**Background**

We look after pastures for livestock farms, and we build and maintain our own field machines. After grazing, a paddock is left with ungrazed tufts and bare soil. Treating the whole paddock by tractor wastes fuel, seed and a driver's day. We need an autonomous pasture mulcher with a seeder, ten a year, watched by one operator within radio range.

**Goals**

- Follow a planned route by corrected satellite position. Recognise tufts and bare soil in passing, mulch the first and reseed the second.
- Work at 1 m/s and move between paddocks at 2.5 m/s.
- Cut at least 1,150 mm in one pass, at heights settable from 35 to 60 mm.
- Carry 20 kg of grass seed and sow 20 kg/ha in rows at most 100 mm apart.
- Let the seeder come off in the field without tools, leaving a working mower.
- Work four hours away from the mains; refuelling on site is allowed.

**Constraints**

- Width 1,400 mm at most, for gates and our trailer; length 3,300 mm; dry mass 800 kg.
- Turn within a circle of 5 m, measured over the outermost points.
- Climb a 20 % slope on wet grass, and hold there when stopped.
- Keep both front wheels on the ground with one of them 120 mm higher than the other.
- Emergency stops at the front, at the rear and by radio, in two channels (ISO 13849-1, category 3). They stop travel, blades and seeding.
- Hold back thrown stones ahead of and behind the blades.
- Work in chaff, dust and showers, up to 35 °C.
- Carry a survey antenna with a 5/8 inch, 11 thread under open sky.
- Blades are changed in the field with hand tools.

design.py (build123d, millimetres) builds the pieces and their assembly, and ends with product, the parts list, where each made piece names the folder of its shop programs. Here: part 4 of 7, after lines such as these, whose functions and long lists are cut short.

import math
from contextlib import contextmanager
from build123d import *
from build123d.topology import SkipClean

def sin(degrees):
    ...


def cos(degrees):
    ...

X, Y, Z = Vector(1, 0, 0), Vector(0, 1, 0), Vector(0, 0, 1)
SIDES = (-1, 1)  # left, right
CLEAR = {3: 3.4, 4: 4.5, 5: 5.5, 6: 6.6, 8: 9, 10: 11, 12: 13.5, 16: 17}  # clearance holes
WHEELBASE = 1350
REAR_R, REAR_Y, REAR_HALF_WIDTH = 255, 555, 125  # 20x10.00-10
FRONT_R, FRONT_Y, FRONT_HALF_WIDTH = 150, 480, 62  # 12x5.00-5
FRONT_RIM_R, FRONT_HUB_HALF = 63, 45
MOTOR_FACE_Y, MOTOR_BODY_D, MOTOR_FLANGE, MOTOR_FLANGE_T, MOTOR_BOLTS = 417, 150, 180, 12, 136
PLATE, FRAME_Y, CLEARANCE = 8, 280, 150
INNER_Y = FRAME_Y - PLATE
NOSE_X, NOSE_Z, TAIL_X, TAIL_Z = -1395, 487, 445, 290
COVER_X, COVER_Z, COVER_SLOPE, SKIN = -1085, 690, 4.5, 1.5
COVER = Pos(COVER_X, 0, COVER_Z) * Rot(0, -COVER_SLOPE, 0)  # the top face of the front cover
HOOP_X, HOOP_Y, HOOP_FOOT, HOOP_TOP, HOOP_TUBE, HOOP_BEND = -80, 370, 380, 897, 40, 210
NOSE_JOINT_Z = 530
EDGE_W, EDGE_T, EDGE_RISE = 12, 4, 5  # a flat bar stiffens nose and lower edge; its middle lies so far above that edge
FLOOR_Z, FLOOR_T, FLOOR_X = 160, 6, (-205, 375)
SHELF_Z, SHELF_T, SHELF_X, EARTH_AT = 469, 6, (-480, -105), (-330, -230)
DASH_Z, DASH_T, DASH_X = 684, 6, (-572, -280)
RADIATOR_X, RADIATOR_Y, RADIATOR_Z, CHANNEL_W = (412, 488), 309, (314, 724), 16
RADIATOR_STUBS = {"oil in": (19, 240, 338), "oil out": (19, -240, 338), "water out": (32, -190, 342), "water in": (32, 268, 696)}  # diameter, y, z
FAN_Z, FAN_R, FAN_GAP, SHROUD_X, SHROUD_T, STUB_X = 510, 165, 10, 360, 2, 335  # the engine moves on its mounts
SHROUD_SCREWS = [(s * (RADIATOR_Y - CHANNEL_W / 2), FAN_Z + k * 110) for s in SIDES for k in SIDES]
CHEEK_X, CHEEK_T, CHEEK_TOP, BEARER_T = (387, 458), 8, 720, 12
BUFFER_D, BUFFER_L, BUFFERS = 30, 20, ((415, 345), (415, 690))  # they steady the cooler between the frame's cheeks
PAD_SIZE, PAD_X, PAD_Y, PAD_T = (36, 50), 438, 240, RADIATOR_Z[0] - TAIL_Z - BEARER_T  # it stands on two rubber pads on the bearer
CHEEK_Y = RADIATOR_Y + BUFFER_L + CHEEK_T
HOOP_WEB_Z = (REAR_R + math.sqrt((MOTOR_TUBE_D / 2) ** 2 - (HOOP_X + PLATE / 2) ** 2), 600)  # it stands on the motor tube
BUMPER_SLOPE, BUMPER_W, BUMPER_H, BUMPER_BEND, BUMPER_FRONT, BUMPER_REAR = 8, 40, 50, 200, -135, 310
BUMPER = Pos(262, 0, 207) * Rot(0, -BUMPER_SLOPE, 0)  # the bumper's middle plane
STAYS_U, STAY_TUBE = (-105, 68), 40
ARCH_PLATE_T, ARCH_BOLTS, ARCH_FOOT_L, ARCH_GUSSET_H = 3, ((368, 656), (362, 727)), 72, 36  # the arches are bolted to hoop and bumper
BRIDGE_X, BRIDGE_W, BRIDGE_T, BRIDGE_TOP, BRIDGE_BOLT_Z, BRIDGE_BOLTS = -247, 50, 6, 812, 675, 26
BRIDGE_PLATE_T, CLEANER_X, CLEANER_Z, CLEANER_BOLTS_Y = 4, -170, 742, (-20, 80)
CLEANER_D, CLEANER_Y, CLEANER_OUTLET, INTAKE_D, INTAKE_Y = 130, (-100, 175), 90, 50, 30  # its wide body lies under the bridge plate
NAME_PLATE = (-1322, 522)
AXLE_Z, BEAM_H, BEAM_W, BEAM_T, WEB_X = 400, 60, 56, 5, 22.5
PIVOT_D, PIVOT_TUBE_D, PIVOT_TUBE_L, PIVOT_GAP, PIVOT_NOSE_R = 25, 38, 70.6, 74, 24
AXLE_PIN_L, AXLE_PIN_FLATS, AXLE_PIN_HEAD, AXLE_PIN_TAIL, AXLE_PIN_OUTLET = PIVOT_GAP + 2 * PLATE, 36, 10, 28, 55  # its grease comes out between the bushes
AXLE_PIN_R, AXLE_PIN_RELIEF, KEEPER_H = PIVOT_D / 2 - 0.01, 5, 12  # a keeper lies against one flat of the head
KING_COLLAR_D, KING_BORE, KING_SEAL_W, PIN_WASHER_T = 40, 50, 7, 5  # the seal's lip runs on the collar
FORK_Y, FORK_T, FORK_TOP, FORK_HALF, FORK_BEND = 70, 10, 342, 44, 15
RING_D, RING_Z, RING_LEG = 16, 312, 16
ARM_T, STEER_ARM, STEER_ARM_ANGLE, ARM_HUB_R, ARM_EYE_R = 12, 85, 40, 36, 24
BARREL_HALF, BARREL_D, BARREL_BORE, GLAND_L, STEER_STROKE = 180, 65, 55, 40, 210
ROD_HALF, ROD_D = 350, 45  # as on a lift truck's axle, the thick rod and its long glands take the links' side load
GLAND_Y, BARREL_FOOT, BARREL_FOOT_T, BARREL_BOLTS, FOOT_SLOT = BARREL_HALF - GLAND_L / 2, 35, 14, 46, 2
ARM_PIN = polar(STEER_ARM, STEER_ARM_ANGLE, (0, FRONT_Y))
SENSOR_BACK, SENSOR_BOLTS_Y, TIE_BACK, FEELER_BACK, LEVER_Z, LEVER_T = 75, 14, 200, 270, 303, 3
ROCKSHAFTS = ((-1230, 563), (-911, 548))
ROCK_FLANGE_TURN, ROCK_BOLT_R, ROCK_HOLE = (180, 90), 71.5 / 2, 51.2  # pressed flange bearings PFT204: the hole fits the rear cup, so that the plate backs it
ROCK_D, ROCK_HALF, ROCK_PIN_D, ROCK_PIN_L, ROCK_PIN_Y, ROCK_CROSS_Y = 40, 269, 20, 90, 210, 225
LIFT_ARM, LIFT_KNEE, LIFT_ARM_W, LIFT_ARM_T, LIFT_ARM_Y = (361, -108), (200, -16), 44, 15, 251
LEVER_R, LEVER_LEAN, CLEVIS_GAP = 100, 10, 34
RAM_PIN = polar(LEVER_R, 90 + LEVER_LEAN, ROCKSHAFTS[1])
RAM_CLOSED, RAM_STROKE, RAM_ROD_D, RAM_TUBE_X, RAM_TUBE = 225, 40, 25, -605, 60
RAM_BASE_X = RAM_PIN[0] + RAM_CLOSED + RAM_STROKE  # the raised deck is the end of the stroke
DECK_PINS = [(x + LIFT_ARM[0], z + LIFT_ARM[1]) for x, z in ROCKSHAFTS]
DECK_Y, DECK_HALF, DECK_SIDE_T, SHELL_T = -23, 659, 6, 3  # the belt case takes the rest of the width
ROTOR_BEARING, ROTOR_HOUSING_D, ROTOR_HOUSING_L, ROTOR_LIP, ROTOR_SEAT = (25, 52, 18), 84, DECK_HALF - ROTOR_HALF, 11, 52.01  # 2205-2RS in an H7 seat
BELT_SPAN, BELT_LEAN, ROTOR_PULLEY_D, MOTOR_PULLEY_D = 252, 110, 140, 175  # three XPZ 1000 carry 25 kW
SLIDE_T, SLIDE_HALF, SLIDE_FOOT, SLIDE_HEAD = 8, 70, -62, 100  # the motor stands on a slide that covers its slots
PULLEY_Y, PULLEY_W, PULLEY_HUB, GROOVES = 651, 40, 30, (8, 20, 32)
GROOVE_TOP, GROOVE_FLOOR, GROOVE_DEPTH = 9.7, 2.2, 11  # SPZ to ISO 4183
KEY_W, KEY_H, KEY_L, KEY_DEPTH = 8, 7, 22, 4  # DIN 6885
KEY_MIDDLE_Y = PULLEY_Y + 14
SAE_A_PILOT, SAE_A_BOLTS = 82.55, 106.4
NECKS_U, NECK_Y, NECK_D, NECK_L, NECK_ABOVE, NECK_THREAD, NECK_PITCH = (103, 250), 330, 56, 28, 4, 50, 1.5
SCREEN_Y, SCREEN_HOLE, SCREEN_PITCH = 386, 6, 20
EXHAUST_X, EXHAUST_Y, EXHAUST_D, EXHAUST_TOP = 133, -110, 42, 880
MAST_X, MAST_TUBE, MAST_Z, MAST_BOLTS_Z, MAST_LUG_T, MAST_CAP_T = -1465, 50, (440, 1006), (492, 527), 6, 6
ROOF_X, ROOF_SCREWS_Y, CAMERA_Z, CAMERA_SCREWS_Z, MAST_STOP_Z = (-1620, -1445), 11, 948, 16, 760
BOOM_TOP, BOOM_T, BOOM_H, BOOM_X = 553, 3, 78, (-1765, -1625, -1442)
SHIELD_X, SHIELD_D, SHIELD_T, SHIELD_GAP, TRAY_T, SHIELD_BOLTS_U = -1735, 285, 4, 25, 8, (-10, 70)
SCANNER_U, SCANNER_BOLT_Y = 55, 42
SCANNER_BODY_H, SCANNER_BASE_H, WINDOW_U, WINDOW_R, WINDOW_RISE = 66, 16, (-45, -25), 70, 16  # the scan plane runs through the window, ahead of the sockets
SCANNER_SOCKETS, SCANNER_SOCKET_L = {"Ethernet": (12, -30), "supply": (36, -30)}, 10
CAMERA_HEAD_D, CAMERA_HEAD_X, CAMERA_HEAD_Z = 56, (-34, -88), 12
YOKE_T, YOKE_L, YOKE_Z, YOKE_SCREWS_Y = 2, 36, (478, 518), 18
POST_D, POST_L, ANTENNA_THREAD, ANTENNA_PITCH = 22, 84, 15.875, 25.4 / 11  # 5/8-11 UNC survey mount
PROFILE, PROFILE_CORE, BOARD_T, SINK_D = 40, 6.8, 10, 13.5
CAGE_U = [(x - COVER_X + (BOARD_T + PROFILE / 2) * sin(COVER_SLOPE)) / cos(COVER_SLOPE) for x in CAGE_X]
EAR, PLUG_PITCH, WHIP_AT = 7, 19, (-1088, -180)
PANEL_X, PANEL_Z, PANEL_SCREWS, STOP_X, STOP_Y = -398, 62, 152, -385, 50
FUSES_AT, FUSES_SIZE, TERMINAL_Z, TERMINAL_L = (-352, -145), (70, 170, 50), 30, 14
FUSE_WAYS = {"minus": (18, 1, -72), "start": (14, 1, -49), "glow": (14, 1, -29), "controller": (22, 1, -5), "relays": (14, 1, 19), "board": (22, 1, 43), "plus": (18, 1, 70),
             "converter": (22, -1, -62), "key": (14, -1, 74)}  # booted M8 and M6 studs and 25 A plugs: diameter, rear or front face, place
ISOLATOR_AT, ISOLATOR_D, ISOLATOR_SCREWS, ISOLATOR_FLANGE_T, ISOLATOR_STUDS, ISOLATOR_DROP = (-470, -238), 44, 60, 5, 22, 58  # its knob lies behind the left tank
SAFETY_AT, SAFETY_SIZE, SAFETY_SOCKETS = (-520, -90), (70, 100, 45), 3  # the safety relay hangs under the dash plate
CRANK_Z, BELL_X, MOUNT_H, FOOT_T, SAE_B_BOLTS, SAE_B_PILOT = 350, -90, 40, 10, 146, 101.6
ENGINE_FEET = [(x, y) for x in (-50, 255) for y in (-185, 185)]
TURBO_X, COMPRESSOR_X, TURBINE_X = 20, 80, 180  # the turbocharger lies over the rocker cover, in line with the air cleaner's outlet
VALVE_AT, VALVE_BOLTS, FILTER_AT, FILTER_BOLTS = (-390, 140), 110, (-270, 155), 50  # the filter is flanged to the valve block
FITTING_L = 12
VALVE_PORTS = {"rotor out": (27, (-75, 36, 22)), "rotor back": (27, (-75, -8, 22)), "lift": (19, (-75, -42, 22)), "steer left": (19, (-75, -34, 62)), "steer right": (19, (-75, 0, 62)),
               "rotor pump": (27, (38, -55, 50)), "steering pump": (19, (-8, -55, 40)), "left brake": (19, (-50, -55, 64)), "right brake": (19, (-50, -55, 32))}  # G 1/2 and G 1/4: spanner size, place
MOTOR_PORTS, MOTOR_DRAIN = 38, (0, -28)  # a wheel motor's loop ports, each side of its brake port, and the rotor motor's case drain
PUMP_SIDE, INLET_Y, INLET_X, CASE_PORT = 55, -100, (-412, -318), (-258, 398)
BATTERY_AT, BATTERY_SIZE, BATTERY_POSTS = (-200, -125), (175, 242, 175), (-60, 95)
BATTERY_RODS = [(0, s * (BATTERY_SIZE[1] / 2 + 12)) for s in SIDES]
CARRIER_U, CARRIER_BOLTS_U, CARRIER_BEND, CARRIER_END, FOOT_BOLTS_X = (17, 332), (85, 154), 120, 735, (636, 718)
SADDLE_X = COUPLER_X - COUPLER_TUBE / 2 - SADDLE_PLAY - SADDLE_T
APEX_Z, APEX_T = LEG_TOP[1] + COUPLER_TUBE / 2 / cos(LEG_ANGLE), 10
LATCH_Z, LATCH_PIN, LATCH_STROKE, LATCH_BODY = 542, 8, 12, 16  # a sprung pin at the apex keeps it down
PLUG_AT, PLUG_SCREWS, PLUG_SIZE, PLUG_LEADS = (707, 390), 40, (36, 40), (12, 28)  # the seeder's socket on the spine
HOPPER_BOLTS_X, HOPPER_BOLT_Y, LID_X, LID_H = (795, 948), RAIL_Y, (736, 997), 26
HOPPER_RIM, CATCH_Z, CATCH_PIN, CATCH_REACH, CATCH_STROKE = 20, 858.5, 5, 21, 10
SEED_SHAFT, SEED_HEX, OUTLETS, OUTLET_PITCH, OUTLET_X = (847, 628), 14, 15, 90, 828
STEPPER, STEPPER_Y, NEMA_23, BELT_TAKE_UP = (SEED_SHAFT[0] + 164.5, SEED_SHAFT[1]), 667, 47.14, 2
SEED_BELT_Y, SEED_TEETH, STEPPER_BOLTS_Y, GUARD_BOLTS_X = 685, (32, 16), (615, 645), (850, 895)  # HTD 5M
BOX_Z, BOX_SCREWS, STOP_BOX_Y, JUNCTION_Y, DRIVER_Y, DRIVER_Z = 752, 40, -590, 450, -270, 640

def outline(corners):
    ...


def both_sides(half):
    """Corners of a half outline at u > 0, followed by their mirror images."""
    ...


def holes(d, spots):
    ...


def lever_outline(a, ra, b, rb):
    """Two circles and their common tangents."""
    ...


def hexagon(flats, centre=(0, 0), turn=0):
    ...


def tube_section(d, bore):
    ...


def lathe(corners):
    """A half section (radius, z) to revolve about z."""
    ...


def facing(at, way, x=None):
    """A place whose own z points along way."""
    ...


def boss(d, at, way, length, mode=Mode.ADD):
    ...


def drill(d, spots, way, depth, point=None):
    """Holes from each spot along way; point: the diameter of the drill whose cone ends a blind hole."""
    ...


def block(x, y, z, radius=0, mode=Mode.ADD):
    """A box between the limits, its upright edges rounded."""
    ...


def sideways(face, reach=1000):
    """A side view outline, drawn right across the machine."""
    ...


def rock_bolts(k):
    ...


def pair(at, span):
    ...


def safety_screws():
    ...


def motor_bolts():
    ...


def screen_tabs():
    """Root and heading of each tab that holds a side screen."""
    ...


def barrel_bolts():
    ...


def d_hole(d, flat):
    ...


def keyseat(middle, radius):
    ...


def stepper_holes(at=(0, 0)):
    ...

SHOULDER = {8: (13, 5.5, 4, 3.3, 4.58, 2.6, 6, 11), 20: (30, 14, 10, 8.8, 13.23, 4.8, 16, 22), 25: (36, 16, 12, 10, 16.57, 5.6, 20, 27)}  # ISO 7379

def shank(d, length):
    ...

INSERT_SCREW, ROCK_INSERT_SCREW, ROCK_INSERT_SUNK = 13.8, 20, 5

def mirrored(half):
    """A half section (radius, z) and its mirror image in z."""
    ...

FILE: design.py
def make_silencer():
    turbine, can, outlet = Vector(TURBINE_X, INTAKE_Y, CLEANER_Z), Vector(0, -160, 690), TURBINE_X + 60
    down = Vector(0, can.Y - turbine.Y, can.Z - turbine.Z)
    with BuildPart() as silencer:
        block((30, TURBINE_X + 20), (-125, -85), (585, 625), 12)  # exhaust manifold
        block((TURBINE_X - 20, TURBINE_X + 8), (-110, -86), (620, 650))  # riser
        block((TURBINE_X - 21, TURBINE_X + 21), (-98, -62), (642, CLEANER_Z + 20), 8)
        boss(36, (TURBINE_X, -80, CLEANER_Z), Y, 80 + INTAKE_Y)
        boss(90, turbine - X * 22, X, 44)  # turbine
        boss(EXHAUST_D + 2, turbine, X, 84)
        boss(EXHAUST_D - 4, (outlet, turbine.Y, turbine.Z), down, down.length)
        boss(120, can, X, 264)
        boss(EXHAUST_D, (EXHAUST_X, EXHAUST_Y, can.Z), Z, EXHAUST_TOP - can.Z)
        drill(EXHAUST_D - 4, [(EXHAUST_X, EXHAUST_Y, EXHAUST_TOP)], -Z, 120)
    return silencer.part


def make_engine_mount():
    with BuildPart() as mount:
        revolve(lathe([(0, 0), (25, 0), (25, 3), (22, MOUNT_H / 2, 60), (25, MOUNT_H - 3), (25, MOUNT_H), (0, MOUNT_H)]), Axis.Z)
        drill(10, [(0, 0, 0)], Z, 16)
        drill(10, [(0, 0, MOUNT_H)], -Z, 16)
    return mount.part


def make_pumps():
    with BuildPart() as pumps:
        with BuildSketch():
            for s in SIDES:
                add(lever_outline((0, 0), 62, (0, s * SAE_B_BOLTS / 2), 16))
            holes(CLEAR[12], [(0, s * SAE_B_BOLTS / 2) for s in SIDES])
        extrude(amount=14)
        boss(SAE_B_PILOT - 0.1, (0, 0, 0), -Z, 9)
        block((-70, 70), (-PUMP_SIDE, PUMP_SIDE), (14, 195), 12)  # swashplate pump: two loop ports and two case ports each side
        block((70, 100), (-45, 45), (60, 140), 6)  # its servo valve
        boss(40, (85, -75, 100), Y, 150)  # and solenoids
        block((-55, 55), (-45, 45), (195, 280), 25)  # rotor pump
        block((-42, 42), (-38, 38), (280, 335), 20)  # steering and lift pump
        block((-22, 48), (INLET_Y, -30), (BELL_X - INLET_X[1], BELL_X - INLET_X[0]), 6)  # common inlet with strainer
    return pumps.part


def make_rain_cap():
    r = EXHAUST_D / 2
    with BuildPart() as cap:
        extrude(tube_section(EXHAUST_D + 6, EXHAUST_D).moved(Pos(0, 0, -16)), 28)
        block((-r - 20, -r - 2), (-4, 4), (-8, 20))
        with Locations(Pos(-r - 8, 0, 17) * Rot(0, -42, 0)):
            with Locations((r + 12, 0, 0)):
                Cylinder(r + 5, 2.5)
            with Locations((-4, 0, 0)):
                Box(34, 6, 5)
    return cap.part


def make_radiator():
    (front, back), (low, high), core, face = RADIATOR_X, RADIATOR_Z, RADIATOR_Y - CHANNEL_W, SHROUD_X + SHROUD_T
    with BuildPart() as radiator:
        add(sideways(outline([(back, low), (back, high), (face, high, 3), (face, low, 3)]), RADIATOR_Y))
        block((face, front), (-core, core), RADIATOR_Z, mode=Mode.SUBTRACT)
        for x in (front, back - 6):
            block((x, x + 6), (-core, core), (low + 45, high - 45), mode=Mode.SUBTRACT)
        boss(40, (front + 26, 120, high), Z, 24)  # filler
        for d, y, z in RADIATOR_STUBS.values():
            boss(d, (STUB_X, y, z), X, front - STUB_X)
        for s in SIDES:
            drill(8, [(x, s * RADIATOR_Y, z) for x, z in BUFFERS], -s * Y, 14)
        drill(6, [(face, *p) for p in SHROUD_SCREWS], X, 14)
    return radiator.part


def make_radiator_buffer():
    r = BUFFER_D / 2
    with BuildPart() as buffer:
        revolve(lathe([(0, BUFFER_L), (r, BUFFER_L), (r, 0), *shank(8, 12)]), Axis.Z)
        drill(8, [(0, 0, BUFFER_L)], -Z, 9)
    return buffer.part


def make_air_cleaner():
    top, r, (near, far) = BRIDGE_TOP - CLEANER_Z, CLEANER_D / 2, CLEANER_Y
    with BuildPart() as cleaner:
        revolve(lathe([(0, near - 30), (46, near - 30), (50, near - 26), (50, near), (r - 6, near), (r, near + 6), (r, far - 8), (r - 8, far), (0, far)]).moved(Rot(-90, 0, 0)), Axis.Y)
        boss(INTAKE_D + 4, (0, near - 30, -5), -Y, 58)
        drill(INTAKE_D, [(0, near - 88, -5)], Y, 56)
        boss(INTAKE_D, (0, INTAKE_Y, 0), X, CLEANER_OUTLET)
        for y in CLEANER_BOLTS_Y:
            block((-14, 14), (y - 12, y + 12), (r - 6, top), 3)
        drill(6, [(0, y, top) for y in CLEANER_BOLTS_Y], -Z, 14)
    return cleaner.part


def valve_face(name):
    at = VALVE_PORTS[name][1]
    return Plane(at, x_dir=Z, z_dir=-X if at[0] == -75 else -Y)


def make_valve_block():
    with BuildPart() as valves:
        block((-75, 75), (-55, 55), (0, 80), 3)
        for x in (-48, 0, 48):
            for y in (-26, 26):
                boss(36, (x, y, 80), Z, 55)
                boss(16, (x, y, 135), Z, 12)
        for name, (flats, _) in VALVE_PORTS.items():
            extrude(valve_face(name) * Face(hexagon(flats)), FITTING_L, dir=valve_face(name).z_dir)
        drill(8, [(*p, 0) for p in pair((0, 0), VALVE_BOLTS)], Z, 16)
    return valves.part


def make_oil_filter():
    with BuildPart() as oil_filter:
        block((-45, 45), (-40, 40), (0, 45), 12)
        revolve(lathe([(0, 45), (44, 45), (44, 175, 14), (0, 175)]), Axis.Z)
        drill(8, [(*p, 0) for p in pair((0, 0), FILTER_BOLTS)], Z, 16)
    return oil_filter.part


def make_battery():
    l, w, h = BATTERY_SIZE
    with BuildPart() as battery:
        block((-l / 2, l / 2), (-w / 2, w / 2), (0, h), 8)
        for s in SIDES:
            boss(18, (BATTERY_POSTS[0], s * BATTERY_POSTS[1], h), Z, 16)
    return battery.part


def make_steering_barrel():
    with BuildPart() as barrel:
        boss(BARREL_D, (0, -BARREL_HALF, 0), Y, 2 * BARREL_HALF)
        for s in SIDES:
            gland = sorted((s * BARREL_HALF, s * (BARREL_HALF - GLAND_L)))
            block((-BARREL_FOOT, BARREL_FOOT), gland, (-BARREL_D / 2 - 1, BARREL_D / 2 + 1))
            block((-BARREL_FOOT, BARREL_FOOT_T - BARREL_FOOT), gland, (-BARREL_BOLTS - 12, BARREL_BOLTS + 12))
            drill(13.2, [(BARREL_FOOT, s * GLAND_Y, 0)], -X, 10)  # port G 1/4
        drill(CLEAR[10], [(-BARREL_FOOT, *p) for p in barrel_bolts()], X, BARREL_FOOT_T)
        drill(BARREL_BORE, [(0, GLAND_L - BARREL_HALF, 0)], Y, 2 * (BARREL_HALF - GLAND_L))
        drill(ROD_D + 0.1, [(0, -BARREL_HALF, 0)], Y, 2 * BARREL_HALF)
    return barrel.part


PISTON_HALF = BARREL_HALF - GLAND_L - STEER_STROKE / 2


def make_steering_rod():
    with BuildPart() as rod:
        boss(ROD_D, (0, -ROD_HALF, 0), Y, 2 * ROD_HALF)
        boss(BARREL_BORE - 0.1, (0, -PISTON_HALF, 0), Y, 2 * PISTON_HALF)
        for s in SIDES:
            drill(16, [(0, s * ROD_HALF, 0)], -s * Y, 30)
    return rod.part


def ram_eye(x, way):
    w = CLEVIS_GAP / 2 - 0.5
    boss(38, (x, -w, 0), Y, 2 * w)
    block(sorted((x, x + way * 25)), (-w, w), (-14, 14))
    drill(20.1, [(x, -w, 0)], Y, 2 * w)


def make_ram_barrel():
    with BuildPart() as barrel:
        boss(50, (24, 0, 0), X, RAM_CLOSED - 60)
        ram_eye(0, 1)
        boss(22, (46, 0, 0), -Z, 35)
        drill(40, [(40, 0, 0)], X, 30 + RAM_STROKE)
        drill(RAM_ROD_D + 0.1, [(40, 0, 0)], X, RAM_CLOSED)
        drill(13.2, [(46, 0, -35)], Z, 16)  # port G 1/4
    return barrel.part


def make_ram_rod():
    with BuildPart() as rod:
        boss(39.9, (40, 0, 0), X, 30)
        boss(RAM_ROD_D, (70, 0, 0), X, RAM_CLOSED - 94)
        ram_eye(RAM_CLOSED, -1)
    return rod.part


ROTOR_MOTOR_Y = DECK_Y + DECK_HALF - SLIDE_T
MOTOR_SHAFT_L = PULLEY_Y + PULLEY_HUB - ROTOR_MOTOR_Y


def make_rotor_motor():
    with BuildPart() as motor:
        with BuildSketch():
            for s in SIDES:
                add(lever_outline((0, 0), 48, (0, s * SAE_A_BOLTS / 2), 14))
            holes(CLEAR[10], [(0, s * SAE_A_BOLTS / 2) for s in SIDES])
        extrude(amount=-16)
        boss(SAE_A_PILOT, (0, 0, 0), Z, 5)
        block((-52, 52), (-42, 42), (-125, -16), 22)
        drill(31.1, [(0, 0, 5)], -Z, 70)
        for s in SIDES:
            extrude(Face(hexagon(27, (s * 22, 0))).moved(Pos(0, 0, -125)), FITTING_L, dir=-Z)  # G 1/2 hose fittings
        extrude(Face(hexagon(19, MOTOR_DRAIN)).moved(Pos(0, 0, -125)), FITTING_L, dir=-Z)  # case drain
    return motor.part


def make_motor_shaft():
    r, shoulder = ROTOR_BEARING[0] / 2, MOTOR_SHAFT_L - PULLEY_HUB
    with BuildPart() as shaft:
        revolve(lathe([(0, -64), (15.5, -64), (15.5, shoulder), (r, shoulder), (r, MOTOR_SHAFT_L - 2), (r - 1, MOTOR_SHAFT_L - 1), (0, MOTOR_SHAFT_L - 1)]), Axis.Z)
        drill(10, [(0, 0, MOTOR_SHAFT_L - 1)], -Z, 22)
        extrude(keyseat(KEY_MIDDLE_Y - ROTOR_MOTOR_Y, r), KEY_H, dir=X, mode=Mode.SUBTRACT)
    return shaft.part


def make_v_belt():
    top, height = GROOVE_TOP / 2 - 0.04, 8
    foot = top - height * (GROOVE_TOP - GROOVE_FLOOR) / 2 / GROOVE_DEPTH
    r = ROTOR_PULLEY_D / 2 + 2
    with BuildPart() as belt:
        path = lever_outline((0, 0), r, (BELT_SPAN, 0), MOTOR_PULLEY_D / 2 + 2).outer_wire()
        start = Plane(path @ 0, x_dir=(path % 0).cross(Z), z_dir=path % 0)
        sweep(start * outline([(0, -top), (0, top), (-height, foot), (-height, -foot)]), path)
    return belt.part


def tooth_r(teeth):
    return teeth * 5 / math.pi / 2 - 0.57


def make_seed_pulley(teeth, bore):
    r = tooth_r(teeth)
    with BuildPart() as pulley:
        revolve(lathe(mirrored([(0, 7), (r + 3, 7), (r + 3, 5.5), (r, 5.5)])), Axis.Z)
        extrude(Face(hexagon(SEED_HEX + 0.05)) if bore == SEED_HEX else d_hole(bore, bore - 0.5), 7, both=True, mode=Mode.SUBTRACT)
        drill(4, [(0, 0, 0)], Y if bore == SEED_HEX else X, r)
    return pulley.part


def make_seed_belt():
    span = STEPPER[0] - SEED_SHAFT[0]
    loops = [lever_outline((0, 0), tooth_r(SEED_TEETH[0]) + t, (span, 0), tooth_r(SEED_TEETH[1]) + t).outer_wire() for t in (1.8, 0.02)]
    with BuildPart() as belt:
        extrude(Face(loops[0], loops[1:]), 4.5, both=True)
    return belt.part


def make_stepper():
    with BuildPart() as stepper:
        block((-28.2, 28.2), (-28.2, 28.2), (-5, 0), 4)
        block((-28.2, 28.2), (-18, 18), (-76, -5), 2)
        block((-18, 18), (-28.2, 28.2), (-76, -5), 2)
        boss(38.1, (0, 0, 0), Z, 1.6)
        drill(5.1, [(*p, 0) for p in stepper_holes()], -Z, 5)
        drill(8.1, [(0, 0, 1.6)], -Z, 60)
    return stepper.part


def make_stepper_shaft():
    with BuildPart() as shaft:
        boss(8, (0, 0, -58), Z, 79)
        block((3.5, 5), (-5, 5), (6, 21), mode=Mode.SUBTRACT)
    return shaft.part


# ================================================================ sensors and electrics, as sold
SENSOR_H = AXLE_Z - BEAM_H / 2 - LEVER_Z - LEVER_T


def make_angle_sensor():
    with BuildPart() as sensor:
        revolve(lathe([(0, 0), (22, 0), (22, -44), (14, -48), (14, 8 - SENSOR_H), (0, 8 - SENSOR_H)]), Axis.Z)
        boss(14, (0, -18, -26), -Y, 26)  # M12 plug
        drill(12.1, [(0, 0, 8 - SENSOR_H)], Z, 30)
        drill(5, [(0, s * SENSOR_BOLTS_Y, 0) for s in SIDES], -Z, 10)
    return sensor.part


def make_sensor_shaft():
    with BuildPart() as shaft:
        boss(12, (0, 0, -SENSOR_H), Z, 37.5)
        extrude(d_hole(10, 9).moved(Pos(0, 0, -SENSOR_H)), LEVER_T - 0.3, dir=-Z)
        drill(6, [(0, 0, -SENSOR_H - LEVER_T)], Z, 15)
    return shaft.part


SCANNER_REAR_HOLES = [(47, s * YOKE_SCREWS_Y, sum(YOKE_Z) / 2 - BOOM_TOP + SHIELD_GAP + TRAY_T) for s in SIDES]


def make_scanner():
    foot = -SCANNER_BODY_H - SCANNER_BASE_H
    with BuildPart() as scanner:
        block((-47, 47), (-50, 50), (-SCANNER_BODY_H, 0), 6)
        block((WINDOW_U[1] + 8, 49), (-52, 52), (foot, -SCANNER_BODY_H), 8)  # connector base
        for at in SCANNER_SOCKETS.values():
            boss(14, (*at, foot), -Z, SCANNER_SOCKET_L)  # M12 sockets
        drill(5, [(0, s * SCANNER_BOLT_Y, 0) for s in SIDES], -Z, 12)
        drill(5, SCANNER_REAR_HOLES, -X, 12)
    return scanner.part


def make_scanner_window():  # curved across the machine, it looks at the ground
    with BuildPart() as window:
        with BuildSketch(Plane.YZ.offset(WINDOW_U[0])):
            with Locations((0, WINDOW_R - WINDOW_RISE - SCANNER_BODY_H)):
                Circle(WINDOW_R)
            with Locations((0, -SCANNER_BODY_H)):
                Rectangle(2 * WINDOW_R, WINDOW_R, align=(Align.CENTER, Align.MAX), mode=Mode.INTERSECT)
        extrude(amount=WINDOW_U[1] - WINDOW_U[0])
    return window.part


def make_camera():
    with BuildPart() as camera:
        extrude(Plane.XZ * outline([(0, -32), (0, 32), (-22, 32, 4), (-32, -32, 4)]), 20, both=True)
        boss(CAMERA_HEAD_D, (CAMERA_HEAD_X[0], 0, CAMERA_HEAD_Z), X, 14)
        drill(5, [(0, 0, s * CAMERA_SCREWS_Z) for s in SIDES], -X, 14)
    return camera.part


def make_camera_head():
    r, length = CAMERA_HEAD_D / 2, CAMERA_HEAD_X[0] - CAMERA_HEAD_X[1]
    with BuildPart() as head:
        revolve(lathe([(0, 0), (r, 0), (r, length, 3), (r - 6, length), (r - 8, length - 4), (0, length - 4)]), Axis.Z)
    return head.part


def make_antenna():
    with BuildPart() as antenna:
        revolve(lathe([(0, 0), (14, 0), (22, 16), (72, 24), (80, 31, 4), (80, 38), (82, 38), (82, 46), (80, 46), (80, 51, 4), (20, 73, 40), (0, 73)]), Axis.Z)
        boss(13, (-45, 0, 2), Z, 22)  # TNC socket
        drill(ANTENNA_THREAD, [(0, 0, 0)], Z, 20)
    return antenna.part


def make_whip():
    with BuildPart() as whip:
        revolve(lathe([(0, 140), (2.5, 140), (2.5, 45), (5, 38), (5, 14), (11, 8), (11, 0), *shank(4, BOARD_T - 1)]), Axis.Z)
    return whip.part


def make_stub_aerial():
    with BuildPart() as aerial:
        revolve(lathe([(0, 108), (15, 108, 11), (15, 58), (12, 56), (12, 8), (18, 8), (18, 0), *shank(6, BRIDGE_T + 2)]), Axis.Z)
    return aerial.part


def plugs(length, width, height, upright, count=None):
    """The tips of a unit's sockets: on its top if upright, else on its +x face."""
    count = count or min(6, width // PLUG_PITCH)
    ys = [PLUG_PITCH * (k - (count - 1) / 2) for k in range(count)]
    return [Plane((0, y, height + 5)) if upright else Plane((length / 2 + 7, y, 0.6 * height), z_dir=X) for y in ys]


def lid_seam(x, y, z, radius):
    """The groove between a box and its lid."""
    block(x, y, (z, z + 1), mode=Mode.SUBTRACT)
    block((x[0] + 1, x[1] - 1), (y[0] + 1, y[1] - 1), (z, z + 1), radius - 1)


def unit_box(length, width, height):
    """A lidded box with a fixing ear at each end."""
    x, y = (-length / 2, length / 2), (-width / 2, width / 2)
    block(x, y, (0, height), 6)
    lid_seam(x, y, height - 7, 6)
    block((-12, 12), (y[0] - 2 * EAR, y[1] + 2 * EAR), (0, 3), 4)
    block((x[0] + 10, x[1] - 10), (y[0] + 10, y[1] - 10), (height - 1.5, height), 3, Mode.SUBTRACT)
    drill(CLEAR[4], [(0, s * (width / 2 + EAR), 0) for s in SIDES], Z, 3)


def make_unit(length, width, height, upright=True, count=None, inlet=None):
    """A housed controller with a row of keyed M12 sockets; inlet: a power plug beside them."""
    with BuildPart() as unit:
        unit_box(length, width, height)
        for tip in plugs(length, width, height, upright, count):
            boss(14, tip.origin, -tip.z_dir, 8)
        if inlet:
            boss(22, (*inlet[:2], height + inlet[2]), -Z, inlet[2] + 2)
    return unit.part


def fuse_terminal(name):
    _, way, y = FUSE_WAYS[name]
    return way * (FUSES_SIZE[0] / 2 + TERMINAL_L), y, TERMINAL_Z


def make_fuse_box():
    with BuildPart() as box:
        unit_box(*FUSES_SIZE)
        for name, (d, way, _) in FUSE_WAYS.items():
            boss(d, fuse_terminal(name), -way * X, TERMINAL_L + 2)
    return box.part


def make_isolator():
    with BuildPart() as isolator:
        block((-ISOLATOR_SCREWS / 2 - 8, ISOLATOR_SCREWS / 2 + 8), (-25, 25), (0, ISOLATOR_FLANGE_T), 8)
        boss(ISOLATOR_D, (0, 0, 0), -Z, ISOLATOR_DROP - 18)
        for u, _ in pair((0, 0), ISOLATOR_STUDS):
            boss(18, (u, 0, -ISOLATOR_DROP), Z, 18)  # booted M10 studs
        boss(34, (0, 0, ISOLATOR_FLANGE_T), Z, 6)
        block((-20, 20), (-5, 5), (ISOLATOR_FLANGE_T + 2, 22), 4)  # knob
        drill(5, [(14, -5, 16)], Y, 10)  # for a padlock
        drill(CLEAR[5], [(*p, 0) for p in pair((0, 0), ISOLATOR_SCREWS)], Z, ISOLATOR_FLANGE_T)
    return isolator.part


def make_laptop():
    with BuildPart() as laptop:
        block((-172, 172), (-230, 0), (0, 22), 10)
        block((-150, 150), (-125, -20), (21, 22), 3, Mode.SUBTRACT)  # keyboard
        block((-48, 48), (-205, -145), (21, 22), 3, Mode.SUBTRACT)
        with BuildSketch(Plane((0, -9, 14), x_dir=X, z_dir=(0, -cos(10), sin(10)))) as lid:
            with Locations((0, 102)):
                RectangleRounded(344, 204, 8)
        extrude(amount=-8)
        with BuildSketch(lid.workplanes[0]):
            with Locations((0, 108)):
                Rectangle(316, 166)
        extrude(amount=-1.2, mode=Mode.SUBTRACT)
    return laptop.part


def make_dash_panel():
    with BuildPart() as panel:
        block((-86, 86), (-48, 52), (0, 5), 5)
        block((-60, 60), (-18, 34), (-28, 0), 5)
        block((-66, 14), (-26, 26), (5, 13), 4)
        block((-58, 6), (-19, 19), (11, 13), 1, Mode.SUBTRACT)  # display
        boss(24, (42, -16, 5), Z, 9)  # key switch
        block((40, 44), (-26, -6), (14, 32))
        boss(34, (46, 26, 5), Z, 2)  # hour meter
        drill(CLEAR[4], [(*p, 0) for p in pair((0, 0), PANEL_SCREWS)], Z, 5)
    return panel.part


def make_stop_button():
    with BuildPart() as button:
        revolve(lathe([(0, 36), (18, 36, 7), (18, 20), (10, 18), (10, 12), (14.5, 12), (14.5, 0), *shank(22, 40)]), Axis.Z)
    return button.part


def make_panel_nut():
    with BuildPart() as nut:
        extrude(Face(hexagon(27), [Wire.make_circle(11)]), 5, dir=Z)
    return nut.part


def make_stop_box():
    with BuildPart() as box:
        block((-16, 52), (-34, 34), (0, 50), 5)
        lid_seam((-16, 52), (-34, 34), 20, 5)
        boss(18, (52, 0, 13), X, 20)  # gland
        drill(4, [(0, s * BOX_SCREWS / 2, 0) for s in SIDES], Z, 10)
    return box.part


def make_junction_box():
    with BuildPart() as box:
        block((-22, 52), (-50, 50), (0, 56), 5)
        lid_seam((-22, 52), (-50, 50), 44, 5)
        for k in (-1, 0, 1):
            boss(16, (52, 30 * k, 16), X, 18)  # glands
        drill(4, [(0, s * BOX_SCREWS / 2, 0) for s in SIDES], Z, 10)
    return box.part


def plug_shell(low, high):
    """A connector housing beside the spine: own x runs up, and z stands off it."""
    block((low, high), (-PLUG_SIZE[0] / 2, PLUG_SIZE[0] / 2), (1, PLUG_SIZE[1]), 4)


def plug_insert(low, high, mode=Mode.ADD):
    with BuildSketch(Plane.YZ.offset(low)) as section:  # two corners are cut as its key
        add(outline(both_sides([(11, 10), (11, 26), (6, 31)])))
    extrude(section.sketch, high - low, dir=X, mode=mode)


def make_seeder_socket():
    with BuildPart() as socket:
        block((-30, 30), (-PLUG_SIZE[0] / 2, PLUG_SIZE[0] / 2), (0, PLUG_SIZE[1]), 4)
        for s in SIDES:  # the live socket above, the parking one below, each with its locking lever
            plug_insert(*sorted((s * 18, s * 30)), Mode.SUBTRACT)
            block(sorted((s * 16, s * 38)), (-8, 8), (PLUG_SIZE[1], PLUG_SIZE[1] + 3), 2)
        drill(4, [(s * PLUG_SCREWS / 2, 0, 0) for s in SIDES], Z, 8.5)
    return socket.part


def make_seeder_plug(length):
    with BuildPart() as plug:
        plug_shell(30, 30 + length)
        plug_insert(18, 30)
    return plug.part


def make_stop_head():
    with BuildPart() as head:
        revolve(lathe([(0, 0), (16, 0), (16, 3), (12, 3), (12, 5), (17, 7), (16, 38, 4), (0, 38)]), Axis.Z)
    return head.part


def make_stepper_driver():
    with BuildPart() as driver:
        block((-30, 30), (-60, 60), (0, 32), 3)
        for k in range(-4, 5):
            block((-30, 30), (12 * k - 3, 12 * k + 3), (25, 32), mode=Mode.SUBTRACT)
        drill(4, [(0, s * BOX_SCREWS / 2, 0) for s in SIDES], Z, 10)
    return driver.part


def make_filler_cap():
    with BuildPart() as cap:
        revolve(lathe([(0, 12), (37, 12, 4), (37, -3), (NECK_D / 2 + 1, -3), (NECK_D / 2 + 1, 0), (NECK_THREAD / 2, 0), (NECK_THREAD / 2, -16), (0, -16)]), Axis.Z)
    return cap.part


def make_level_sender():
    with BuildPart() as sender:
        revolve(lathe([(0, 7), (16, 7), (18, 3), (46, 3), (50, -2), (NECK_D / 2 + 1, -2), (NECK_D / 2 + 1, 0), (NECK_THREAD / 2, 0), (NECK_THREAD / 2, -16), (8, -16), (8, -300), (0, -300)]), Axis.Z)
    return sender.part


# ================================================================ where each copy goes, in the order of assembly
PLACES, BODIES, JOINS, ORDER, OPEN = {}, {"frame": []}, [], [], [("frame", None)]
HOME = Location()
LID_CATCHES = {f"{end} lid catch": facing((x, 0, CATCH_Z), way * X, Y) for end, x, way in zip(("front", "rear"), LID_X, SIDES)}
LATCH = facing((SADDLE_X - APEX_T, 0, LATCH_Z), -X, Z)


def place(name, spots, body=None):
    """Notes where copies of a piece lie, and gives their names."""
    names = []
    for spot in spots if isinstance(spots, list) else [spots]:
        PLACES.setdefault(name, []).append(spot)
        names.append(f"{name}-{len(PLACES[name])}")
    BODIES.setdefault(body or OPEN[-1][0], []).extend(names)
    return names


def step(names, way=None, travel=60, **words):
    if way is not None:
        words |= {"from": [round(v, 6) for v in way], "travel": travel}
    (ORDER if OPEN[-1][1] is None else OPEN[-1][1]).append({"put": names, **words})


def join(kind, names, others):
    JOINS.extend([a, b, kind] for a in names for b in others)


def put(name, spots, way=None, travel=60, body=None, **joins):
    """Places copies, brings them in from way, and joins them: weld=[copies], press=[copies] and so on."""
    names = place(name, spots, body)
    step(names, way, travel)
    for kind, others in joins.items():
        join(kind, names, others)
    return names


@contextmanager
def group(name, body="frame"):
    """What is built aside first."""
    OPEN.append((body, []))
    yield [f"@{name}"]
    ORDER.append({"group": name, "steps": OPEN.pop()[1]})


def up(spot):
    return Plane(spot).z_dir


def bolts(name, spots, grip=None, body=None, onward=()):
    """Screws of one kind that go in side by side; with a grip, a lock nut follows on each. Those in tapped metal take thread-locker. Onward leads into the open."""
    size, length = name.split()[-1].split("x")
    names, travel = place(name, spots, body), float(length) + 8
    if onward:
        step(names, path=path(up(spots[0]) * travel, *onward))
    else:
        step(names, up(spots[0]), travel)
    if grip:
        put(f"Nut {size}", [spot * facing((0, 0, -grip), -Z) for spot in spots], -up(spots[0]), float(length) - grip + 6, body)
    return names


def path(*moves):
    return [[round(v, 3) for v in move] for move in moves]

def shoulder_screw(d, length, spot, plate, body=None, screw_way=(), nut_way=(), name=None):
    """A pivot: its shoulder is drawn against a plate of that thickness by a lock nut, so that what turns on it stays free. The ways lead on into the open."""
    step(place(name or f"Pivot screw {d}x{length}", spot * Pos(0, 0, -length), body), path=path(up(spot) * (length + 65), *screw_way))
    step(place(f"Nut M{SHOULDER[d][-2]}", spot * facing((0, 0, -length - plate), -Z), body), path=path(up(spot) * -32, *nut_way))


def sleeve(tube, size, length, spots):
    put(f"Crush sleeve {size}x{length}", spots, up(spots[0]), length + 5, weld=tube)


def set_screw(length, spot, body):
    """Its tip bears at the spot."""
    put(f"Set screw M4x{length}", spot * Pos(0, 0, length), up(spot), 30, body)


def bearing(name, spot, housing, shaft, outer_body=None, inner_body=None):
    outer, inner = place(f"{name} outer ring", spot, outer_body), place(f"{name} inner ring", spot, inner_body)
    join("press", outer, housing)
    join("press", inner, shaft)  # tight on the rotor, a push fit elsewhere
    return outer, inner


def at_side(points, y, way):
    """Places at side view points (x, z), facing along y."""
    return [facing((x, y, z), way * Y, X) for x, z in points]


def on_side(point, y, way=1):
    return at_side([point], y, way)[0]


def side_name(s):
    return "left" if s < 0 else "right"


def weld_tabs(tabs, y, s, tube):
    for (x, z), heading in tabs:
        put("Tab", facing((x, s * y, z), s * Y, (cos(heading), 0, sin(heading))), s * Y, weld=tube)


def weld_frame():
    floor = put("Floor", Pos(0, 0, FLOOR_Z))
    sides = [put("Frame side", Pos(0, s * (FRAME_Y - PLATE / 2), 0), s * Y, weld=floor)[0] for s in SIDES]
    pivots = put("Pivot plate", [Pos(-WHEELBASE + s * (PIVOT_GAP + PLATE) / 2, 0, AXLE_Z) for s in SIDES], -Z, 200, weld=sides)
    put("Pivot roof", Pos(-WHEELBASE, 0, NOSE_JOINT_Z), Z, 200, weld=pivots + sides)
    put("Pin keeper", facing((-WHEELBASE - AXLE_PIN_L / 2, 0, AXLE_Z + (AXLE_PIN_FLATS + KEEPER_H) / 2 + 0.3), -X, Y), -X, 20, weld=pivots[:1])
    put("Pin block", Pos(0, FRAME_Y - PLATE / 2, 0), -Z, weld=sides[1:])
    shelf = put("Shelf", Pos(0, 0, SHELF_Z), Z, 260, weld=sides)
    put("Battery tray", Pos(*BATTERY_AT, SHELF_Z + SHELF_T), Z, 260, weld=shelf)
    beam = put("Ram beam", on_side((RAM_TUBE_X, RAM_PIN[1]), 0), Z, 140, weld=sides)
    put("Ram lug", [Pos(RAM_BASE_X, s * (CLEVIS_GAP + PLATE) / 2, RAM_PIN[1]) for s in SIDES], -X, weld=beam)
    put("Dash plate", Pos(0, 0, DASH_Z), Z, 80, weld=sides)
    put("Cage bearer", [COVER * Pos(u, 0, -SKIN) for u in CAGE_U], Z, weld=sides)
    put("Nose plate", HOME, Vector(-1, 0, 1).normalized(), 200, weld=sides)
    put("Mast lug", [Pos(MAST_X, s * (MAST_TUBE + MAST_LUG_T) / 2, 0) for s in SIDES], -X, weld=pivots[:1])
    bearer = put("Radiator bearer", Pos(0, 0, TAIL_Z), Z, weld=sides)
    put("Radiator cheek", [Pos(0, s * (CHEEK_Y - CHEEK_T / 2), 0) for s in SIDES], Z, weld=bearer)
    webs, stays = [], []
    for s, side in zip(SIDES, sides):
        tube = put("Motor tube", on_side((0, REAR_R), s * FRAME_Y, s), s * Y, weld=[side])
        put("Motor flange", on_side((0, REAR_R), s * MOTOR_FACE_Y, s), s * Y, weld=tube)
        webs += put("Hoop web", Pos(HOOP_X, s * (FRAME_Y + HOOP_Y - HOOP_TUBE / 2) / 2, sum(HOOP_WEB_Z) / 2), Z, weld=[side, *tube])
        stays += put("Bumper stay", [BUMPER * on_side((u, 0), s * FRAME_Y, s) for u in STAYS_U], s * Y, weld=[side])
    hoop = put("Hoop", Pos(HOOP_X, 0, HOOP_FOOT), Z, 400, weld=webs)
    bumper = put("Bumper", BUMPER, Plane(BUMPER).x_dir, 650, weld=stays)
    sleeve(bumper, 10, BUMPER_H, [BUMPER * Pos(u, s * HOOP_Y, BUMPER_H / 2) for u in CARRIER_BOLTS_U for s in SIDES])
    put("Draw lug", BUMPER * Pos(0, PLATE, 0), X, weld=bumper)
    put("Antenna post", Pos(HOOP_X, 0, HOOP_TOP), Z, weld=hoop)
    sleeve(hoop, 6, HOOP_TUBE, [facing((HOOP_X + HOOP_TUBE / 2, s * y, z), X) for y, z in ARCH_BOLTS for s in SIDES])
    for s, side in zip(SIDES, sides):
        weld_tabs(screen_tabs()[-1:], SCREEN_Y, s, bumper)
        put("Edge flange", Pos(0, s * (FRAME_Y + EDGE_W / 2), 0), s * Y, weld=[side])
    put("Name plate", on_side(NAME_PLATE, -FRAME_Y, -1), -Y, glue=sides[:1])


def fit_power():
    shelf = SHELF_Z + SHELF_T
    step(place("Valve block", Pos(*VALVE_AT, shelf)) + place("Oil filter", Pos(*FILTER_AT, shelf)), path=path(Z * 6, X * 200, Z * 160, X * 260, Z * 400))
    bolts("Bolt M8x16", [facing((*p, SHELF_Z), -Z) for p in (*pair(VALVE_AT, VALVE_BOLTS), *pair(FILTER_AT, FILTER_BOLTS))])
    bolts("Bolt M6x10", [Pos(*EARTH_AT, shelf)])  # the frame's earth
    put("Safety relay", facing((*SAFETY_AT, DASH_Z), -Z, X), -Z, 560)
    bolts("Screw M4x8", [facing((*p, DASH_Z - 3), -Z) for p in safety_screws()])
    step(place("Battery", Pos(*BATTERY_AT, shelf)), path=path(Z * 12, X * 10, Z * 240))
    rods = [Pos(*BATTERY_AT, shelf + BATTERY_SIZE[2]) * Pos(*p) for p in BATTERY_RODS]
    put("Rod M6x200", [rod * Pos(0, 0, 15) for rod in rods], Z, 210)
    put("Battery strap", Pos(*BATTERY_AT, shelf + BATTERY_SIZE[2]), Z)
    put("Nut M6", [rod * Pos(0, 0, 5) for rod in rods], Z)
    put("Engine mount", [Pos(x, y, FLOOR_Z + FLOOR_T) for x, y in ENGINE_FEET], Z)
    bolts("Bolt M10x20", [facing((x, y, FLOOR_Z), -Z) for x, y in ENGINE_FEET])
    step(place("Engine", HOME) + place("Silencer", HOME), path=path(Z * 130, X * 50, Z * 650))
    bolts("Bolt M10x25", [Pos(x, y, FLOOR_Z + FLOOR_T + MOUNT_H + FOOT_T) for x, y in ENGINE_FEET])
    put("Pumps", facing((BELL_X, 0, CRANK_Z), -X, Z), -X, 450)
    for s in SIDES:
        bolts("Bolt M12x35", [facing((BELL_X - 14, s * SAE_B_BOLTS / 2, CRANK_Z), -X)], onward=(Y * (s * 160), X * 200, Z * 600))
    with group("cooler") as cooler:
        core = put("Radiator", HOME)
        put("Fan shroud", HOME, -X, 100)
        bolts("Screw M6x12", [facing((SHROUD_X, *p), -X) for p in SHROUD_SCREWS])
        put("Air seal", HOME, X, glue=core)
        put("Radiator pad", [Pos(PAD_X, s * PAD_Y, TAIL_Z + BEARER_T) for s in SIDES], -Z, 20, glue=core)
        for s in SIDES:
            put("Radiator buffer", at_side(BUFFERS, s * RADIATOR_Y, s), s * Y, 20)
    step(cooler, X, 160)
    for s in SIDES:
        bolts("Screw M8x16", at_side(BUFFERS, s * CHEEK_Y, s))
        spot = on_side((0, REAR_R), s * MOTOR_FACE_Y, s)
        step(place("Wheel motor", spot) + place("Wheel hub", spot, f"{side_name(s)} rear wheel"), s * Y, 200)
        bolts("Bolt M12x30", [spot * Pos(*p, 14) for p in motor_bolts()])
    with group("bridge") as bridge:
        strap = put("Bridge", Pos(BRIDGE_X, 0, 0))
        put("Bridge plate", Pos(0, 0, BRIDGE_TOP), Z, weld=strap)
        put("Air cleaner", Pos(CLEANER_X, 0, CLEANER_Z), X, 100)
        bolts("Bolt M6x16", [Pos(CLEANER_X, y, BRIDGE_TOP + BRIDGE_PLATE_T) for y in CLEANER_BOLTS_Y])
        put("Stub aerial", Pos(BRIDGE_X, 0, BRIDGE_TOP), Z, 20)
    step(bridge, path=path(Z * 35, X * -25, Z * 250))
    for s in SIDES:
        step(place("Bolt M6x12", at_side(pair((BRIDGE_X, BRIDGE_BOLT_Z), BRIDGE_BOLTS), s * (INNER_Y - BRIDGE_T), -s)), path=path(Y * (-s * 66), X * 55, Z * 220))


def fit_lift():
    for k, body in ((1, "rear arms"), (0, "front arms")):
        x, z = ROCKSHAFTS[k]
        with group(body, body) as rocker:
            shaft = put("Rockshaft", on_side((x, z), 0))
            for s in SIDES:
                if k:
                    put("Lift lever", Pos(x, s * (CLEVIS_GAP + PLATE) / 2, z) * Rot(0, -LEVER_LEAN, 0), s * Y, 320, weld=shaft)
            arms = [put("Lift arm", Pos(x, s * LIFT_ARM_Y, z), s * Y, weld=shaft) for s in SIDES]
            for s, arm in zip(SIDES, arms):
                put("Arm bush", on_side(DECK_PINS[k], s * (LIFT_ARM_Y - LIFT_ARM_T / 2), s), s * Y, 30, press=arm)
        step(rocker, path=path(X * 22, Z * -220) if k else path(Z * -220))
        for s in SIDES:
            put("Rock pin", on_side((x, z), s * ROCK_PIN_Y, s), s * Y, 100, body)
            put("Spring pin", facing((x - ROCK_D / 2, s * ROCK_CROSS_Y, z), X), -X, ROCK_D + 5, body, press=shaft)
            spot = facing((x, s * FRAME_Y, z), s * Y, (cos(ROCK_FLANGE_TURN[k]), 0, sin(ROCK_FLANGE_TURN[k])))
            step(place("Rock flange", spot) + place("Rock insert", spot * Pos(0, 0, -ROCK_INSERT_SUNK), body), s * Y)
            set_screw(6, spot * facing((0, ROCK_PIN_D / 2, ROCK_INSERT_SCREW - ROCK_INSERT_SUNK), Y), body)
            bolts("Bolt M8x12", at_side(rock_bolts(k), s * (FRAME_Y + 4), s))
    base = Pos(RAM_BASE_X, 0, RAM_PIN[1]) * Rot(0, 0, 180)
    step(place("Ram barrel", base, "ram") + place("Ram rod", base * Pos(RAM_STROKE, 0, 0), "ram rod"), path=path(Z * -58, X * 60, Z * -400))
    for x, body in ((RAM_BASE_X, "frame"), (RAM_PIN[0], "rear arms")):
        shoulder_screw(20, CLEVIS_GAP + 2 * PLATE, on_side((x, RAM_PIN[1]), -CLEVIS_GAP / 2 - PLATE, -1), 0, body)


def link_pin(seat, body=None):
    pin = put("Link pin", seat, Z, 60, body)
    put("Nut M16", seat * facing((0, 0, -ARM_T), -Z), -Z, 35, body)
    return pin


def washer_and_bolt(spot, body):
    put("Pin washer", spot, Z, body=body)
    bolts("Bolt M10x20", [spot * Pos(0, 0, PIN_WASHER_T)], body=body)


def build_fork(s):
    """Fork, kingpin and wheel of one side."""
    side, king = side_name(s), Pos(-WHEELBASE, s * FRONT_Y, 0)
    with group(f"{side} wheel", f"{side} front wheel") as wheel:
        middle = king * on_side((0, FRONT_R), 0, s)
        rim = place("Front rim", middle)
        step(rim + place("Front tyre", middle))
        axle = put("Wheel axle", middle, s * Y, 130, f"{side} fork")
        for end in SIDES:
            rings = bearing("Wheel bearing", king * on_side((0, FRONT_R), end * (FRONT_HUB_HALF - 14), end), rim, axle, inner_body=f"{side} fork")
            step(sum(rings, []), end * Y)
            put("Wheel spacer", king * on_side((0, FRONT_R), end * FRONT_HUB_HALF, end), end * Y, 30, f"{side} fork")
    with group(f"{side} fork", f"{side} fork") as built:
        first = put("Fork half", king * Pos(0, 0, FORK_TOP))
        fork = first + put("Fork half", king * Pos(0, 0, FORK_TOP) * Rot(0, 0, 180), -Y, weld=first)
        arm = put("Steering arm", king * Pos(0, 0, FORK_TOP) * Rot(0, 0, s * STEER_ARM_ANGLE), Z, weld=fork)
        pin = put("Kingpin", king * Pos(0, 0, FORK_TOP + ARM_T), Z, weld=fork + arm)
        put("Fork ring", king * Pos(-FORK_HALF, 0, RING_Z), -X, weld=fork)
        for end, half in zip(SIDES, fork[::-1]):
            put("Fork rib", king * Rot(0, 0, 90 - 90 * end) * Pos(0, FORK_Y + FORK_T, FORK_TOP - FORK_BEND - FORK_T), end * Y, weld=[half])
        link_pin(Pos(ARM_PIN[0] - WHEELBASE, s * ARM_PIN[1], FORK_TOP + ARM_T))
        step(wheel, -Z, 200)
        for end in SIDES:
            bolts("Bolt M12x30", [king * on_side((0, FRONT_R), end * (FORK_Y + FORK_T), end)])
    return built, pin
